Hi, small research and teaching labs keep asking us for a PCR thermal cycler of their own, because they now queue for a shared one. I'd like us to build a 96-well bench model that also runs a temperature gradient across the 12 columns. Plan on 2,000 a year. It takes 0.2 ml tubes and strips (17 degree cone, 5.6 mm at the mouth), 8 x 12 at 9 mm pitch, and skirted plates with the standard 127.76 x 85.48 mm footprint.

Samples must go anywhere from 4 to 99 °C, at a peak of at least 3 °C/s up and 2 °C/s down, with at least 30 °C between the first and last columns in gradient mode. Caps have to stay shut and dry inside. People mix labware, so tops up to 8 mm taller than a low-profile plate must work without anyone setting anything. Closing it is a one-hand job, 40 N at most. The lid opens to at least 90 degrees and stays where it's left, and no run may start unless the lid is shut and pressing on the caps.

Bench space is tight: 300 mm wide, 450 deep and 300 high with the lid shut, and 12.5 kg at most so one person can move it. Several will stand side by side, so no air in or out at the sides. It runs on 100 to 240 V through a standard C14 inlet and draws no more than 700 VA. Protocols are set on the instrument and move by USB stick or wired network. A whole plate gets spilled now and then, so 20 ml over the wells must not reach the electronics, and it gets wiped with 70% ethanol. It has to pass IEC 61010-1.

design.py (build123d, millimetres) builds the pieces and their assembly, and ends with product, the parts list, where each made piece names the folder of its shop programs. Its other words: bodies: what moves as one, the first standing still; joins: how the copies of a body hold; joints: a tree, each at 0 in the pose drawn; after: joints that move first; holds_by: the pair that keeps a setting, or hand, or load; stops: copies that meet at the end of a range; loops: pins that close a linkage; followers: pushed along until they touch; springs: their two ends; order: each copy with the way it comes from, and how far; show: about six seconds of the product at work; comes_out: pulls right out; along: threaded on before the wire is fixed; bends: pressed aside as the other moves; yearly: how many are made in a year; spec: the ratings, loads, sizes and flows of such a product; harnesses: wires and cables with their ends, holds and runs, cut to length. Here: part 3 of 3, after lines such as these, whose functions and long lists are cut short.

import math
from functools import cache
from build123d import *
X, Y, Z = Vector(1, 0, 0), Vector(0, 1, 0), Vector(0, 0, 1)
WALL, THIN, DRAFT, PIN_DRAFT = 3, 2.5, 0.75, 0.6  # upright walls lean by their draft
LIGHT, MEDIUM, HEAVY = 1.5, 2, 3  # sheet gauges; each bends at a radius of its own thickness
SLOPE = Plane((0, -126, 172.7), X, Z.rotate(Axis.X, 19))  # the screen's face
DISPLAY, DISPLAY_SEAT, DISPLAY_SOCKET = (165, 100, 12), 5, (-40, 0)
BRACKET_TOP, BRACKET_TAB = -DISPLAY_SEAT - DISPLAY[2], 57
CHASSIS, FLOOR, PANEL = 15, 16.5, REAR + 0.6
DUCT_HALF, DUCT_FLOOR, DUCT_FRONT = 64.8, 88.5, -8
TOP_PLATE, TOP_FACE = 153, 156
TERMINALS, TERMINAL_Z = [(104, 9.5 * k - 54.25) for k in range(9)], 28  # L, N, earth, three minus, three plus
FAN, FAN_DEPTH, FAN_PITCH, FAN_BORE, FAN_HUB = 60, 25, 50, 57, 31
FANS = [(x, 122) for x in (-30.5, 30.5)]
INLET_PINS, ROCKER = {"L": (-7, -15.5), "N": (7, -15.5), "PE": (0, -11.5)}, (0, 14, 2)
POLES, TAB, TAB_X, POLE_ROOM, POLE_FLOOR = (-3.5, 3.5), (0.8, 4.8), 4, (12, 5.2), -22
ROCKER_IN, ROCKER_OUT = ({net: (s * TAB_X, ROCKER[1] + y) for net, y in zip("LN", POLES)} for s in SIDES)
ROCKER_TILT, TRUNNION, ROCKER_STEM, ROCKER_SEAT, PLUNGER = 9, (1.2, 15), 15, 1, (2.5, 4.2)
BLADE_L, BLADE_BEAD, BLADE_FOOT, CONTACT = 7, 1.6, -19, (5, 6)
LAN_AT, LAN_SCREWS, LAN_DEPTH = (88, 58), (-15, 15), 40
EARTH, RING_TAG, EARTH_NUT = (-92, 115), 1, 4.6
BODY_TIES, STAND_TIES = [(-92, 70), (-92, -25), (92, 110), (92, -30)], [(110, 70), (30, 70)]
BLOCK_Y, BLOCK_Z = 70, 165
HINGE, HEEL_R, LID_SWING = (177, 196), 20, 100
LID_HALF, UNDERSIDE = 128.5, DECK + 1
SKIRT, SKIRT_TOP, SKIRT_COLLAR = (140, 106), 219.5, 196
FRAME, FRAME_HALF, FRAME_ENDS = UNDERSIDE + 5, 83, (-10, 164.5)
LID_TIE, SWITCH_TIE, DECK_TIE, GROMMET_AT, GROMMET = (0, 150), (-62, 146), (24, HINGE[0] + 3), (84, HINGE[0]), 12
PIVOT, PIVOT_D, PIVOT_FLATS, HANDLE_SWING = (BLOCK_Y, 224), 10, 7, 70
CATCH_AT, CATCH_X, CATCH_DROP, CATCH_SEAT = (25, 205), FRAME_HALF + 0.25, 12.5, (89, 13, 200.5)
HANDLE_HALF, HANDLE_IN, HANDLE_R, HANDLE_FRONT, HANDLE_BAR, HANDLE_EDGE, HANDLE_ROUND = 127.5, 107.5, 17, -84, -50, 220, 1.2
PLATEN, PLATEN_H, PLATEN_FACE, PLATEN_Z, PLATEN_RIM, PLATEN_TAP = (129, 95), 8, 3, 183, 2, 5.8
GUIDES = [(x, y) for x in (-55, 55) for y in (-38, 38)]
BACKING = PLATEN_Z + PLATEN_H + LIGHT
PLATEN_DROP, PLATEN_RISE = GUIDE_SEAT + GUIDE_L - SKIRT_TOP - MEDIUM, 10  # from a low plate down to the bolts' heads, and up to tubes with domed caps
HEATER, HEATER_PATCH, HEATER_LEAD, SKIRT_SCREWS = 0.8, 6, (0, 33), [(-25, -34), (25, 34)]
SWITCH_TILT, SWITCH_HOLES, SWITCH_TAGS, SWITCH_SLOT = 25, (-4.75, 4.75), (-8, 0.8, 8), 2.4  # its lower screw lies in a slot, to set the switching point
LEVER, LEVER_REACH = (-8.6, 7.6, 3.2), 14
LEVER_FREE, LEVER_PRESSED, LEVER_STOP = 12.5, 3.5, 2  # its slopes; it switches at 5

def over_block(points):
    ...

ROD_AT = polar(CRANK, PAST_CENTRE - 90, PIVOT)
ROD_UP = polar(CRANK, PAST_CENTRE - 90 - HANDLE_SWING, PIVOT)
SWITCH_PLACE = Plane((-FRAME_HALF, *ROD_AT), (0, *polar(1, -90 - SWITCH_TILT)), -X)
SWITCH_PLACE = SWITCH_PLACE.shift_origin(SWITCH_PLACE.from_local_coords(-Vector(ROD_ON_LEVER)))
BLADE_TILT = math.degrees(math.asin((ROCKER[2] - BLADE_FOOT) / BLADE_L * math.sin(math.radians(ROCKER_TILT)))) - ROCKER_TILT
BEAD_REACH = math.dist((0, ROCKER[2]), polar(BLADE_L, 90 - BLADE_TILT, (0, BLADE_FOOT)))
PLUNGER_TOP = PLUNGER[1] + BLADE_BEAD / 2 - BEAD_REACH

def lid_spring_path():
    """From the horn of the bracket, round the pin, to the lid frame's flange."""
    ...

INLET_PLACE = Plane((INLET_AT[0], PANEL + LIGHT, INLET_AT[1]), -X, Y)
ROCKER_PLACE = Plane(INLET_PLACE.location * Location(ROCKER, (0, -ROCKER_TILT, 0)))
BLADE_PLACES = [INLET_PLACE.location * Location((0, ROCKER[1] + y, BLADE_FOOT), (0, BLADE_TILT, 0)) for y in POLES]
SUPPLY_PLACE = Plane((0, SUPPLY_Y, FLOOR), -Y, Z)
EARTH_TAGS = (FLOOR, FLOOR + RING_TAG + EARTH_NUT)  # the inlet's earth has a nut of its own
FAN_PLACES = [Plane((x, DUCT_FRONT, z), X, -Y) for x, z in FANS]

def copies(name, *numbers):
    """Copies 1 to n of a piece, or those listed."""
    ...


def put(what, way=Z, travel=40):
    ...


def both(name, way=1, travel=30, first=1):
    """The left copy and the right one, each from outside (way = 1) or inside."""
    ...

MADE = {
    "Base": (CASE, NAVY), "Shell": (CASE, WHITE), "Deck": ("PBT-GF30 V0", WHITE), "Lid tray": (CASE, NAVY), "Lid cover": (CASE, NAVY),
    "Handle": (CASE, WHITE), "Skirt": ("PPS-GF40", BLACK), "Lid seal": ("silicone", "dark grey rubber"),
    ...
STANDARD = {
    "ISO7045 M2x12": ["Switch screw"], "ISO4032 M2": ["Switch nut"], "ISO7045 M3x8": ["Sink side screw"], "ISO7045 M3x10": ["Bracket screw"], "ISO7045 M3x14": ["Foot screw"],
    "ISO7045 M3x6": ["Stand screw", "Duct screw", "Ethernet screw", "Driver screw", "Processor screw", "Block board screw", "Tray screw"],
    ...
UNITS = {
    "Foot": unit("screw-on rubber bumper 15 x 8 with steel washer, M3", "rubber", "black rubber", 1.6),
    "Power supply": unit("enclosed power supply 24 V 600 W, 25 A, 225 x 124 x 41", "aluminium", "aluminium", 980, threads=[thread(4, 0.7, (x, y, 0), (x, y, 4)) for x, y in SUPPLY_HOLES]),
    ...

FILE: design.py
HINGE_STEPS = [
    put("Lid frame"), *both("Pivot bush", -1), *both("Pivot nut"),
    put(["Clamp switch-1", "Clamp switch tags-1", "Clamp switch lever-1"], -X), put(copies("Switch screw", 2), -X), put("Switch nut", X),
    *both("Friction washer"), put(copies("Hinge bracket", 2), Z, 70), *both("Friction washer", first=3),
    {"put": ["Lid spring-1"], "path": [[4.5, 0, 0], [0, 50, 0]]},
    *both("Hinge pin", travel=60), put("Spring clip", Y), *both("Hinge disc spring", -1, 15), *both("Hinge disc spring", -1, 15, 3), *both("Hinge nut", -1, 15),
    {"group": "tray", "steps": [put("Lid tray"), put("Lid seal", -Z)]}, put("@tray", -Z, 60), put(copies("Tray screw", 4), -Z),
    put("Catch spring"), {"put": ["Catch-1"], "path": [[0, 0, 2.2], [50, 0, 0]]}, put("Catch sleeve", X), put("Catch screw", X),
]
LID_STEPS = [
    put(copies("Hook", 2), Z, 60) | {"turn": {"at": [0, *PIVOT], "axis": [-1, 0, 0], "angle": HANDLE_SWING}}, *both("Pivot spring", -1), *both("Pivot pin", -1, 40),
    {"group": "platen", "steps": [
        put("Platen"), put("Lid heater"), put("Insulation"), put("Backing plate"), put(copies("Guide washer", 4)), put(copies("Platen spring", 4)), put("Skirt", Z, 50),
        {"group": "carrier", "steps": [put("Carrier"), *both("Slider"), put(copies("Slider screw", 1, 2), -X), put(copies("Slider screw", 3, 4), X), *both("Roller", -1)]},
        put("@carrier"), put(copies("Skirt screw", 2)), put(copies("Guide bolt", 4))]},
    put("@platen", Z, 70), put("Crank rod", X, 220), put(copies("Rod clip", 2), -Y, 90), put("Lid cover", Z, 90), put(copies("Cover screw", 4), -Z),
    *both("Arm spacer"), put("Left arm", -X, 60), put("Right arm", X, 60), *both("Arm washer"), *both("Arm screw"),
    put("Handle", Z, 60), put(copies("Handle screw", 4), -Z, 60),
]
THERMAL_STEPS = [
    put("Heat sink"), put("Top plate"), put(copies("Sink screw", 4)), put("Grommet"), put("Board pad"), put("Block board"), put(copies("Block board screw", 4)),
    put("Graphite foil-1"), put(copies("Peltier module", 6)), put("Graphite foil-2"), put("Block"), put(copies("Block spring washer", 6)), put(copies("Block screw", 6)),
    {"put": [*copies("Block sensor", 3), "Sink sensor-1"], "path": [[0, -11, 0], [0, 0, 30]]}, put("Block fuse"), put("Sink fuse"), put("Board gasket"), put("Block seal"),
    put(copies("Post shim", 2)), put(copies("Latch post", 2)), put(copies("Post screw", 2), -Z),
    {"group": "deck", "steps": [put("Deck"), put(copies("Post seal", 2) + copies("Bracket seal", 2), -Z)]}, put("@deck", Z, 60), put(copies("Deck screw", 4), -Z), *both("Latch pin"),
    put("Deck gasket"), put("PCR plate"),
    {"group": "lid", "steps": HINGE_STEPS}, put("@lid", Z, 60), put(copies("Bracket screw", 4), -Z),
]
ORDER = [
    put("Base"),
    {"group": "chassis", "steps": [
        put("Chassis"), put(copies("Driver standoff", 6), -Z), put("Earth stud", -Z), put(copies("Foot nut", 4)), put(copies("Stand nut", 4), -Z), put(copies("Inlet nut", 2), -Y),
        put("Power supply", Z, 170), put(copies("Supply screw", 4), -Z),
        put(["Mains inlet-1", "Mains rocker-1", *copies("Rocker spring", 2), *copies("Rocker plunger", 2), *copies("Contact blade", 2)], Y),
        put(copies("Inlet screw", 2), Y), put("Earth nut-1"), put("Ethernet module", Z, 140), put(copies("Ethernet screw", 2), Y),
        put("Driver board"), put(copies("Driver screw", 6))]},
    put("@chassis", Z, 130), put(copies("Foot", 4), -Z), put(copies("Foot screw", 4), -Z),
    {"group": "stand", "steps": [put("Stand"), put(copies("Duct nut", 4), -Z)]}, put("@stand", Z, 170), put(copies("Stand screw", 4), Z, 170), put("Earth nut-2"),
    {"group": "duct", "steps": [put("Duct"), put(["Fan frame-1", "Fan rotor-1"], -Y), put(["Fan frame-2", "Fan rotor-2"], -Y), put(copies("Fan screw", 8), Y)]},
    put("@duct", Z, 100), put(copies("Duct screw", 4), Z, 100),
    {"group": "thermal unit", "steps": THERMAL_STEPS}, put("@thermal unit", Z, 100), *both("Sink side screw", travel=80), *both("Sink side screw", travel=80, first=3), *LID_STEPS,
    {"group": "shell", "steps": [
        put("Shell"), put("Screen gasket", -SLOPE.z_dir, 150), put("Touch screen", -SLOPE.z_dir, 150),
        {"group": "processor", "steps": [
            put("Screen bracket"), put(copies("Processor standoff", 4), SLOPE.z_dir), put("Processor board", -SLOPE.z_dir), put(copies("Processor screw", 4), -SLOPE.z_dir)]},
        put("@processor", -Z, 140), put(copies("Screen screw", 4), -Z, 140)]},
    {"put": ["@shell"], "path": [[0, 0, 0.9], [0, -300, 0], [0, 0, 220]]}, put(copies("Chin screw", 3), -Z, 140), put(copies("Rear screw", 2), Y),
]

# Wiring, with the nets on each connector from pin 1 on
BRIDGE_PINS, MODULE_PINS = ["Z1B", "Z2A", "Z2B", "Z1A", "Z3B", "Z3A"], ["Z3B", "Z2A", "Z1A", "Z3A", "Z2B", "Z1B"]
SENSOR_PINS = ["T1", "T2", "T3", "TSINK", "GND", "HOLD"]  # pin 7 is the relay coil's return, which meets ground on the driver board only
LID_PINS = ["HEATER", "TLID", "CLAMPED", "LID24", "GND", "GND"]
LINK_PINS, SCREEN_PINS, LAN_PINS = ["+5V", "GND", "TXD", "RXD"], ["+5V", "GND", "LCD_TX", "LCD_RX"], ["+5V", "GND", "LAN_TX", "LAN_RX"]


def socket(board, ref):
    return {"board": f"{board} board-1", "ref": ref}


def end(on, by, at, out, **more):
    return {"on": on, "by": by, "at": list(at), "out": list(out), **more}


def tags(on, by, out, **pins):
    """Single terminals, each at its own place."""
    return end(on, by, sum(map(Vector, pins.values()), Vector()) / len(pins), out, pins={pin: list(at) for pin, at in pins.items()})


def inlet_tabs(**tabs):
    return tags("Mains inlet-1", "spade 4.8", -Y, **{pin: INLET_PLACE.from_local_coords((*at, -26)) for pin, at in tabs.items()})


def supply_screws(**numbers):
    return tags("Power supply-1", "fork M4", -Y, **{pin: SUPPLY_PLACE.from_local_coords((*TERMINALS[k], TERMINAL_Z)) for pin, k in numbers.items()}) | {"row": [0, 0, 1]}


def tie(on, at, z, way=Y):
    return {"tie": on, "at": [*at, z], "along": list(way)}


def cores(nets, a, b, size="AWG26"):
    colours = ["red", "black", "yellow", "green", "blue", "white", "grey"]
    return [[net, f"{a}.{k}", f"{b}.{k}", f"{size} {colour}", 1 if k < 3 and "+5V" in nets else 0.02] for k, (net, colour) in enumerate(zip(nets, colours), 1)]


LIVE, NEUTRAL, EARTHED = "0.75 mm2 brown", "0.75 mm2 blue", "1 mm2 green-yellow"
LID_WIRES = {"HEATER": ("AWG20 silicone white", 4.2), "LID24": ("AWG20 silicone red", 4.2), "TLID": ("AWG26 silicone yellow", 0.01), "CLAMPED": ("AWG26 silicone green", 0.01), "GND": ("AWG26 silicone black", 0.01)}
LID_PLUG = [-32, 139, FRAME + HEAVY + 5]
HARNESSES = [
    {"name": "Inlet", "after": "Inlet screw-2",
     "ends": {"inlet": inlet_tabs(L=INLET_PINS["L"], N=INLET_PINS["N"]), "switch": inlet_tabs(**ROCKER_IN)},
     "runs": [["inlet", 42, "switch"]], "wires": [["L", "inlet.L", "switch.L", LIVE, 6], ["N", "inlet.N", "switch.N", NEUTRAL, 6]]},
    {"name": "Earth", "after": "Inlet screw-2",
     "ends": {"inlet": inlet_tabs(PE=INLET_PINS["PE"]), "stud": end("Earth stud-1", "ring M4", (*EARTH, EARTH_TAGS[0]), (-0.6, 0.8, 0))},
     "runs": [["inlet", 68, [-104, 150, 40], "stud"]], "wires": [["PE", "inlet.PE", "stud.1", EARTHED, 0]]},
    {"name": "Mains", "after": "Stand screw-4",
     "ends": {"supply": supply_screws(L=0, N=1, PE=2), "switch": inlet_tabs(**ROCKER_OUT), "stud": end("Earth stud-1", "ring M4", (*EARTH, EARTH_TAGS[1]), -Y)},
     "holds": {"rear": tie("Chassis-1", BODY_TIES[0], FLOOR + 2.7), "front": tie("Chassis-1", BODY_TIES[1], FLOOR + 2.7)},
     "runs": [["supply", 105, [-75, -68, 36], "front", 97, "rear"], ["rear", 120, "switch"], ["rear", 36, "stud"]],
     "wires": [["L1", "switch.L", "supply.L", LIVE, 6], ["N1", "switch.N", "supply.N", NEUTRAL, 6], ["PE", "stud.1", "supply.PE", EARTHED, 0]]},
    {"name": "24 V", "after": "Driver screw-6", "ends": {"supply": supply_screws(minus=5, plus=6), "driver": socket("Driver", "J1")}, "runs": [["supply", 100, "driver"]],
     "wires": [["+24V", "supply.plus", "driver.1", "4 mm2 silicone red", 21], ["GND", "supply.minus", "driver.2", "4 mm2 silicone black", 21]]},
    *[{"name": name, "after": "Duct screw-4", "ends": {"fan": end(f"Fan frame-{k}", "lead", (x, DUCT_FRONT - 8, z - FAN / 2 + 0.2), -Z, row=[1, 0, 0]), "driver": socket("Driver", f"J{6 + k}")},
       "runs": [{"via": ["fan", length, "driver"], "cover": "twisted"}], "wires": [["FAN24", "fan.1", "driver.1", "AWG26 red", 0.12], ["FANS", "fan.2", "driver.2", "AWG26 black", 0.12]]}
      for k, name, length, (x, z) in zip((1, 2), ("Left fan", "Right fan"), (140, 125), FANS)],
    {"name": "Modules", "after": "Sink side screw-4", "ends": {"block": socket("Block", "J1"), "driver": socket("Driver", "J2")},
     "runs": [{"via": ["block", 220, [-5, -60, 145], [-35, -125, 100], "driver"], "cover": "ties"}],
     "wires": [[net, f"block.{k}", f"driver.{BRIDGE_PINS.index(net) + 1}", "AWG20 silicone " + ("red" if "A" in net else "black"), 4.9] for k, net in enumerate(MODULE_PINS, 1)]},
    {"name": "Sensors", "after": "Sink side screw-4", "ends": {"block": socket("Block", "J2"), "driver": socket("Driver", "J3")},
     "runs": [{"via": ["block", 255, [-26, -55, 155], [15, -140, 105], "driver"], "cover": "sleeve"}], "wires": cores([*SENSOR_PINS, "RETURN>GND"], "block", "driver")},
    {"name": "Lid feed", "after": "Post screw-2",  # tied to the top plate before the deck covers it
     "ends": {"driver": socket("Driver", "J4") | {"fitted_in_place": True, "after": "Sink side screw-4"},
              "plug": {"by": "Micro-Fit 2x3", "at": LID_PLUG, "out": [1, 0, 0], "row": [0, 1, 0], "body": "lid", "mates": "Lid.plug", "after": "Rod clip-2"}},
     "holds": {"front": tie("Chassis-1", BODY_TIES[3], FLOOR + 2.6) | {"after": "Sink side screw-4"}, "rear": tie("Chassis-1", BODY_TIES[2], FLOOR + 2.6) | {"after": "Sink side screw-4"},
               "deck": tie("Top plate-1", DECK_TIE, TOP_FACE + 2.6, X), "lid": tie("Lid frame-1", LID_TIE, FRAME + HEAVY + 2.4) | {"after": "Bracket screw-4"}},
     "runs": [{"via": ["driver", 135, "front", 142, [92, 40, 28], "rear", 250, [108, 150, 70], [86, 176, 140], [82, 180, 164], [54, 192, 160], "deck", 88, [-3, 181, 170], [-3, 174, 191], "lid"], "cover": "braid"}, ["lid", 31, "plug"]],
     "wires": [[net, f"driver.{k}", f"plug.{k}", *LID_WIRES[net]] for k, net in enumerate(LID_PINS, 1)]},
    {"name": "Lid", "after": "Rod clip-2",
     "ends": {"plug": {"by": "Micro-Fit 2x3", "at": LID_PLUG, "out": [-1, 0, 0], "row": [0, 1, 0], "body": "lid", "mates": "Lid feed.plug", "fitted_in_place": True},
              "heater": end("Lid heater-1", "lead", (*over_block([HEATER_LEAD])[0], PLATEN_Z + PLATEN_FACE + HEATER_PATCH), Z, row=[1, 0, 0], pitch=2),
              "switch": tags("Clamp switch tags-1", "solder", -SWITCH_PLACE.y_dir, **{pin: SWITCH_PLACE.from_local_coords((x, -9.3, 3.2)) for pin, x in zip(("COM", "NO"), SWITCH_TAGS)})},
     "holds": {"side": tie("Lid frame-1", SWITCH_TIE, FRAME + HEAVY + 2.2, X)},
     "runs": [["plug", 25, "side"], ["side", 170, [-72, 140, 205], [-45, 124, 230], [-12, 108, 238], [0, 103, 226], "heater"], ["side", 100, [-74, 145, 200], [-80, 134, 219], [-86, 116, 205], "switch"]],
     "wires": [[net, to, f"plug.{k}", *LID_WIRES[net]] for k, (net, to) in enumerate(zip(LID_PINS, ("heater.1", "heater.2", "switch.NO", "heater.4", "heater.3", "switch.COM")), 1)]},
    {"name": "Ethernet", "after": "Stand screw-4",
     "ends": {"module": end("Ethernet module-1", "JST PH 5", (LAN_AT[0], PANEL - LAN_DEPTH, LAN_AT[1]), -Y, row=[1, 0, 0]), "driver": socket("Driver", "J6")},
     "holds": {name: tie("Stand-1", (DUCT_HALF + LIGHT + 1.6, y), z) for name, (y, z) in zip(("rear", "front"), STAND_TIES)},
     "runs": [{"via": ["module", 58, "rear", 82, "front", 220, [76, -120, 68], "driver"], "cover": "sleeve"}], "wires": cores(LAN_PINS, "module", "driver")},
    {"name": "Screen", "after": "@processor",
     "ends": {"screen": end("Touch screen-1", "JST PH 4", SLOPE.from_local_coords((*DISPLAY_SOCKET, BRACKET_TOP - 6)), -SLOPE.z_dir, row=list(SLOPE.y_dir)), "processor": socket("Processor", "J2")},
     "runs": [["screen", 80, "processor"]], "wires": cores(SCREEN_PINS, "screen", "processor")},
    {"name": "Link", "after": "Handle screw-4", "ends": {"driver": socket("Driver", "J5"), "processor": socket("Processor", "J1")},
     "runs": [{"via": ["driver", 210, [72, -125, 80], [93, -68, 140], "processor"], "cover": "sleeve"}], "wires": cores(LINK_PINS, "driver", "processor")},
]

STROKE = ROD_UP[1] - ROD_AT[1]
GRIP, HOOK_GRIP = (0, HANDLE_BAR - 12, 238), (0, HANDLE_FRONT + 1.4, HANDLE_EDGE)
UNLATCHED, OPEN = {"handle": HANDLE_SWING}, {"handle": HANDLE_SWING, "lid": LID_SWING}
LID_SPRING_ENDS = [list(lid_spring_path() @ t + Vector(0, *HINGE)) for t in (0, 1)]
SWITCHED_ON, PLUNGER_LIFT = 2 * ROCKER_TILT, BEAD_REACH + BLADE_L + BLADE_FOOT - ROCKER[2]


def on_stems(z):
    """Each pole's number, and a point on its stem of the mains rocker."""
    return [(k, list(ROCKER_PLACE.from_local_coords((0, y, z)))) for k, y in enumerate(POLES, 1)]


def act(name, joint, start, stop, grip, at, by, *curve):
    return {"act": name, "joint": joint, "from": start, "to": stop, "grip": grip, "at": list(at), "hold": "Base-1", "by": by, "curve": curve, "source": "worked"}


CLAMPING = [*copies("Platen spring", 4), ["Hook-2", "Latch pin-2"], ["Roller-2", "Carrier-1"], ["Pivot spring-2", "Pivot bush-2"]]
SWINGING = ["Lid spring-1", ["Friction washer-2", "Hinge bracket-2"]]
CLICKING = [*copies("Rocker spring", 2), ["Rocker plunger-1", "Contact blade-1"], ["Rocker plunger-2", "Contact blade-2"]]
SKIRT_GRIP = (61.8, BLOCK_Y, PLATEN_Z - 4)
ACTS = [
    act("switch on", "power", 0, SWITCHED_ON, "Mains rocker-1", INLET_PLACE.from_local_coords((7, ROCKER[1], 5.5)), CLICKING, (0, 3.9), (ROCKER_TILT, 0.3), (SWITCHED_ON - 0.5, -2.5), (SWITCHED_ON, 2)),
    act("lid latch open", "handle", 0, HANDLE_SWING, "Handle-1", HOOK_GRIP, CLAMPING, (0, 13), (5, 11), (29, 5), (32, 6), (HANDLE_SWING, 6)),
    act("lid open", "lid", 0, LID_SWING, "Handle-1", HOOK_GRIP, SWINGING, (0, 12), (50, 10), (LID_SWING, 6)),
    act("plate out of the block", "plate", 0, 30, "PCR plate-1", SKIRT_GRIP, ["the wells stick after a run"], (0, 5), (1, 0.2), (30, 0.2)),
    act("plate in nest", "plate", 30, 0, "PCR plate-1", SKIRT_GRIP, ["the wells seat in their cones"], (30, -0.2), (1, -0.2), (0, 3)),
    act("lid shut", "lid", LID_SWING, 0, "Handle-1", GRIP, SWINGING, (LID_SWING, 14), (50, 9), (0, 7)),
    act("lid latch close", "handle", HANDLE_SWING, 0, "Handle-1", GRIP, CLAMPING, (HANDLE_SWING, 3), (32, 3), (29, 16), (5, 10), (0, 8)),
]

product = {
    "name": "96-well gradient thermal cycler",
    "yearly": 2000,
    "pieces": {name: {"folder": name.lower().replace(" ", "_"), "material": material, "finish": finish} for name, (material, finish) in MADE.items()}
    | {name: {"bought": size} for size, names in STANDARD.items() for name in names} | UNITS,

    "bodies": {
        "frame": [],
        "lid": ["Lid frame-1", "Lid tray-1", "Lid cover-1", "Lid seal-1", "Lid spring-1", "Spring clip-1", "Clamp switch-1", "Clamp switch tags-1", *copies("Tray screw", 4), *copies("Cover screw", 4), *copies("Switch screw", 2),
                "Switch nut-1", "Catch spring-1", "Catch sleeve-1", "Catch screw-1", *copies("Pivot bush", 2), *copies("Pivot nut", 2), *copies("Hinge pin", 2), *copies("Friction washer", 4), *copies("Hinge disc spring", 4), *copies("Hinge nut", 2)],
        "handle": ["Handle-1", "Left arm-1", "Right arm-1", "Crank rod-1", *copies("Handle screw", 4),
                   *[c for name in ("Pivot pin", "Pivot spring", "Hook", "Roller", "Rod clip", "Arm spacer", "Arm washer", "Arm screw") for c in copies(name, 2)]],
        "carrier": ["Carrier-1", "Skirt-1", *copies("Skirt screw", 2), *copies("Slider", 2), *copies("Slider screw", 4), *copies("Platen spring", 4)],
        "platen": ["Platen-1", "Lid heater-1", "Insulation-1", "Backing plate-1", *copies("Guide washer", 4), *copies("Guide bolt", 4)],
        "catch": ["Catch-1"], "switch lever": ["Clamp switch lever-1"], "plate": ["PCR plate-1"], "rocker": ["Mains rocker-1", *copies("Rocker spring", 2)], "left fan": ["Fan rotor-1"], "right fan": ["Fan rotor-2"],
        "plunger 1": ["Rocker plunger-1"], "plunger 2": ["Rocker plunger-2"], "blade 1": ["Contact blade-1"], "blade 2": ["Contact blade-2"],
    },
    "joins": [
        *[[c, "Chassis-1", "press"] for c in copies("Driver standoff", 6) + copies("Foot nut", 4) + copies("Stand nut", 4) + copies("Inlet nut", 2) + ["Earth stud-1"]],
        *[[c, "Stand-1", "press"] for c in copies("Duct nut", 4)],
        *[[c, "Screen bracket-1", "press"] for c in copies("Processor standoff", 4)],
        *[[pin, post, "press"] for pin, post in zip(copies("Latch pin", 2), copies("Latch post", 2))],
        *[[c, "Block board-1", "solder"] for c in copies("Peltier module", 6) + copies("Block sensor", 3) + ["Block fuse-1", "Sink sensor-1", "Sink fuse-1"]],
        *[[c, "Heat sink-1", "glue"] for c in ("Sink sensor-1", "Sink fuse-1")],
        *[[c, "Block-1", "glue"] for c in copies("Block sensor", 3) + ["Block fuse-1"]],
        *[[c, "Deck-1", "glue"] for c in copies("Post seal", 2) + copies("Bracket seal", 2)],
        ["Lid heater-1", "Platen-1", "glue"], ["Deck gasket-1", "Deck-1", "glue"], ["Lid seal-1", "Lid tray-1", "press"], ["Grommet-1", "Top plate-1", "snap"],
    ],
    "joints": [
        {"name": "lid", "type": "hinge", "on": "frame", "moves": "lid", "at": [0, *HINGE], "axis": [-1, 0, 0], "range": [0, LID_SWING], "after": UNLATCHED, "holds_by": ["Friction washer-2", "Hinge bracket-2"]},
        {"name": "handle", "type": "hinge", "on": "lid", "moves": "handle", "at": [0, *PIVOT], "axis": [-1, 0, 0], "range": [0, HANDLE_SWING], "holds_by": ["Pivot spring-2", "Pivot bush-2"]},
        {"name": "carrier", "type": "slide", "on": "lid", "moves": "carrier", "at": [0, BLOCK_Y, ROD_AT[1]], "axis": [0, 0, 1], "range": [-0.1, STROKE]},
        {"name": "platen", "type": "slide", "on": "carrier", "moves": "platen", "at": [0, BLOCK_Y, BACKING], "axis": [0, 0, 1], "range": [-PLATEN_DROP, PLATEN_RISE]},
        {"name": "catch", "type": "hinge", "on": "lid", "moves": "catch", "at": [CATCH_X, *CATCH_AT], "axis": [-1, 0, 0], "range": [0, CATCH_DROP]},
        {"name": "switch", "type": "hinge", "on": "lid", "moves": "switch lever", "at": list(SWITCH_PLACE.from_local_coords(LEVER)), "axis": [1, 0, 0], "range": [LEVER_PRESSED - LEVER_FREE, LEVER_PRESSED - LEVER_STOP]},
        {"name": "plate", "type": "slide", "on": "frame", "moves": "plate", "at": [0, BLOCK_Y, PLATEN_Z], "axis": [0, 0, 1], "range": [0, 30], "after": OPEN, "comes_out": True, "holds_by": "hand"},  # it lies in the wells by its weight
        {"name": "power", "type": "hinge", "on": "frame", "moves": "rocker", "at": list(ROCKER_PLACE.origin), "axis": [0, 0, 1], "range": [0, SWITCHED_ON], "holds_by": ["Rocker plunger-1", "Contact blade-1"]},
        *[{"name": f"blade {k}", "type": "hinge", "on": "frame", "moves": f"blade {k}", "at": list(place.position), "axis": [0, 0, -1], "range": [0, 2 * BLADE_TILT]} for k, place in enumerate(BLADE_PLACES, 1)],
        *[{"name": f"plunger {k}", "type": "slide", "on": "rocker", "moves": f"plunger {k}", "at": at, "axis": list(ROCKER_PLACE.z_dir), "range": [0, PLUNGER_LIFT]} for k, at in on_stems(PLUNGER_TOP)],
        *[{"name": name, "type": "hinge", "on": "frame", "moves": name, "at": list(place.origin), "axis": [0, 1, 0]} for name, place in zip(("left fan", "right fan"), FAN_PLACES)],
    ],
    "loops": [{"between": ["carrier", "handle"], "type": "slot", "at": [0, *ROD_AT], "axis": [1, 0, 0], "along": [0, 1, 0]},
              *[{"between": ["rocker", f"blade {k}"], "type": "slot", "at": at, "axis": [0, 0, 1], "along": list(ROCKER_PLACE.z_dir)} for k, at in on_stems(-BEAD_REACH)]],
    "followers": [{"joint": "platen", "between": ["Platen-1", "PCR plate-1"], "toward": -1}, {"joint": "switch", "between": ["Clamp switch lever-1", "Crank rod-1"], "toward": -1},
                  {"joint": "catch", "between": ["Catch-1", "Latch post-2"], "toward": 1},
                  *[{"joint": f"plunger {k}", "between": [f"Rocker plunger-{k}", f"Contact blade-{k}"], "toward": -1} for k in (1, 2)]],
    "bends": [["Lid seal-1", "Deck-1"]],  # the lip is drawn and moulded unfolded
    "stops": [
        {"joint": "lid", "at": 0, "between": ["Lid tray-1", "Deck-1"]}, {"joint": "lid", "at": LID_SWING, "between": ["Lid frame-1", "Hinge bracket-1"]},
        {"joint": "handle", "at": 0, "between": ["Right arm-1", "Lid cover-1"]}, {"joint": "handle", "at": HANDLE_SWING, "between": ["Crank rod-1", "Lid frame-1"]},
        *[{"joint": "power", "at": at, "between": ["Contact blade-1", "Mains inlet-1"]} for at in (0, SWITCHED_ON)],
    ],
    "springs": [
        {"copy": "Lid spring-1", "from": ["frame", LID_SPRING_ENDS[0]], "to": ["lid", LID_SPRING_ENDS[1]]},  # wound up by 115 degrees with the lid shut, by 15 with it open
        {"copy": "Catch spring-1", "from": ["lid", [*CATCH_SEAT[:2], UNDERSIDE + THIN]], "to": ["catch", list(CATCH_SEAT)]},
        *[{"copy": c, "from": ["platen", [x, y, BACKING]], "to": ["carrier", [x, y, SKIRT_TOP - THIN]]} for c, (x, y) in zip(copies("Platen spring", 4), over_block(GUIDES))],
        *[{"copy": f"Rocker spring-{k}", "from": [f"plunger {k}", a], "to": ["rocker", b]} for (k, a), (_, b) in zip(on_stems(PLUNGER_TOP), on_stems(-ROCKER_SEAT))],
    ],
    "order": ORDER,
    "harnesses": HARNESSES,
    "spec": {
        "size": [400, 260, 260], "grams": 11000, "volts": 230, "watts": 600, "hot": {"Lid heater-1": 110, "Block-1": 100},
        "mates": [["Block-1", "tube 0.2 hole"], ["Block-1", "pitch 9"], ["PCR plate-1", "SBS plate"]],
        "wetted": ["PCR plate-1"], "meets": ["water", "ethanol"], "range_c": [4, 100], "acts": ACTS,
        "work": [{"drive": "handle", "by": "hand", "out": "carrier", "travel": round(STROKE, 1), "newtons": 138}],
        "loads": [{"on": "Platen-1", "newtons": 285, "way": [0, 0, 1]}, {"joint": "handle", "newtons": 50}],
    },
    "show": [
        {"move": {"handle": HANDLE_SWING}, "seconds": 0.8}, {"move": {"lid": LID_SWING}, "seconds": 1.1}, {"move": {"plate": 30}, "seconds": 0.6}, {"move": {"plate": 0}, "seconds": 0.6},
        {"move": {"lid": 0}, "seconds": 1.1}, {"move": {"handle": 0}, "seconds": 0.8}, {"move": {"power": SWITCHED_ON}, "seconds": 0.2},
        {"move": {"left fan": 1440, "right fan": 1440}, "light": True, "seconds": 1, "steady": True},
    ],
}
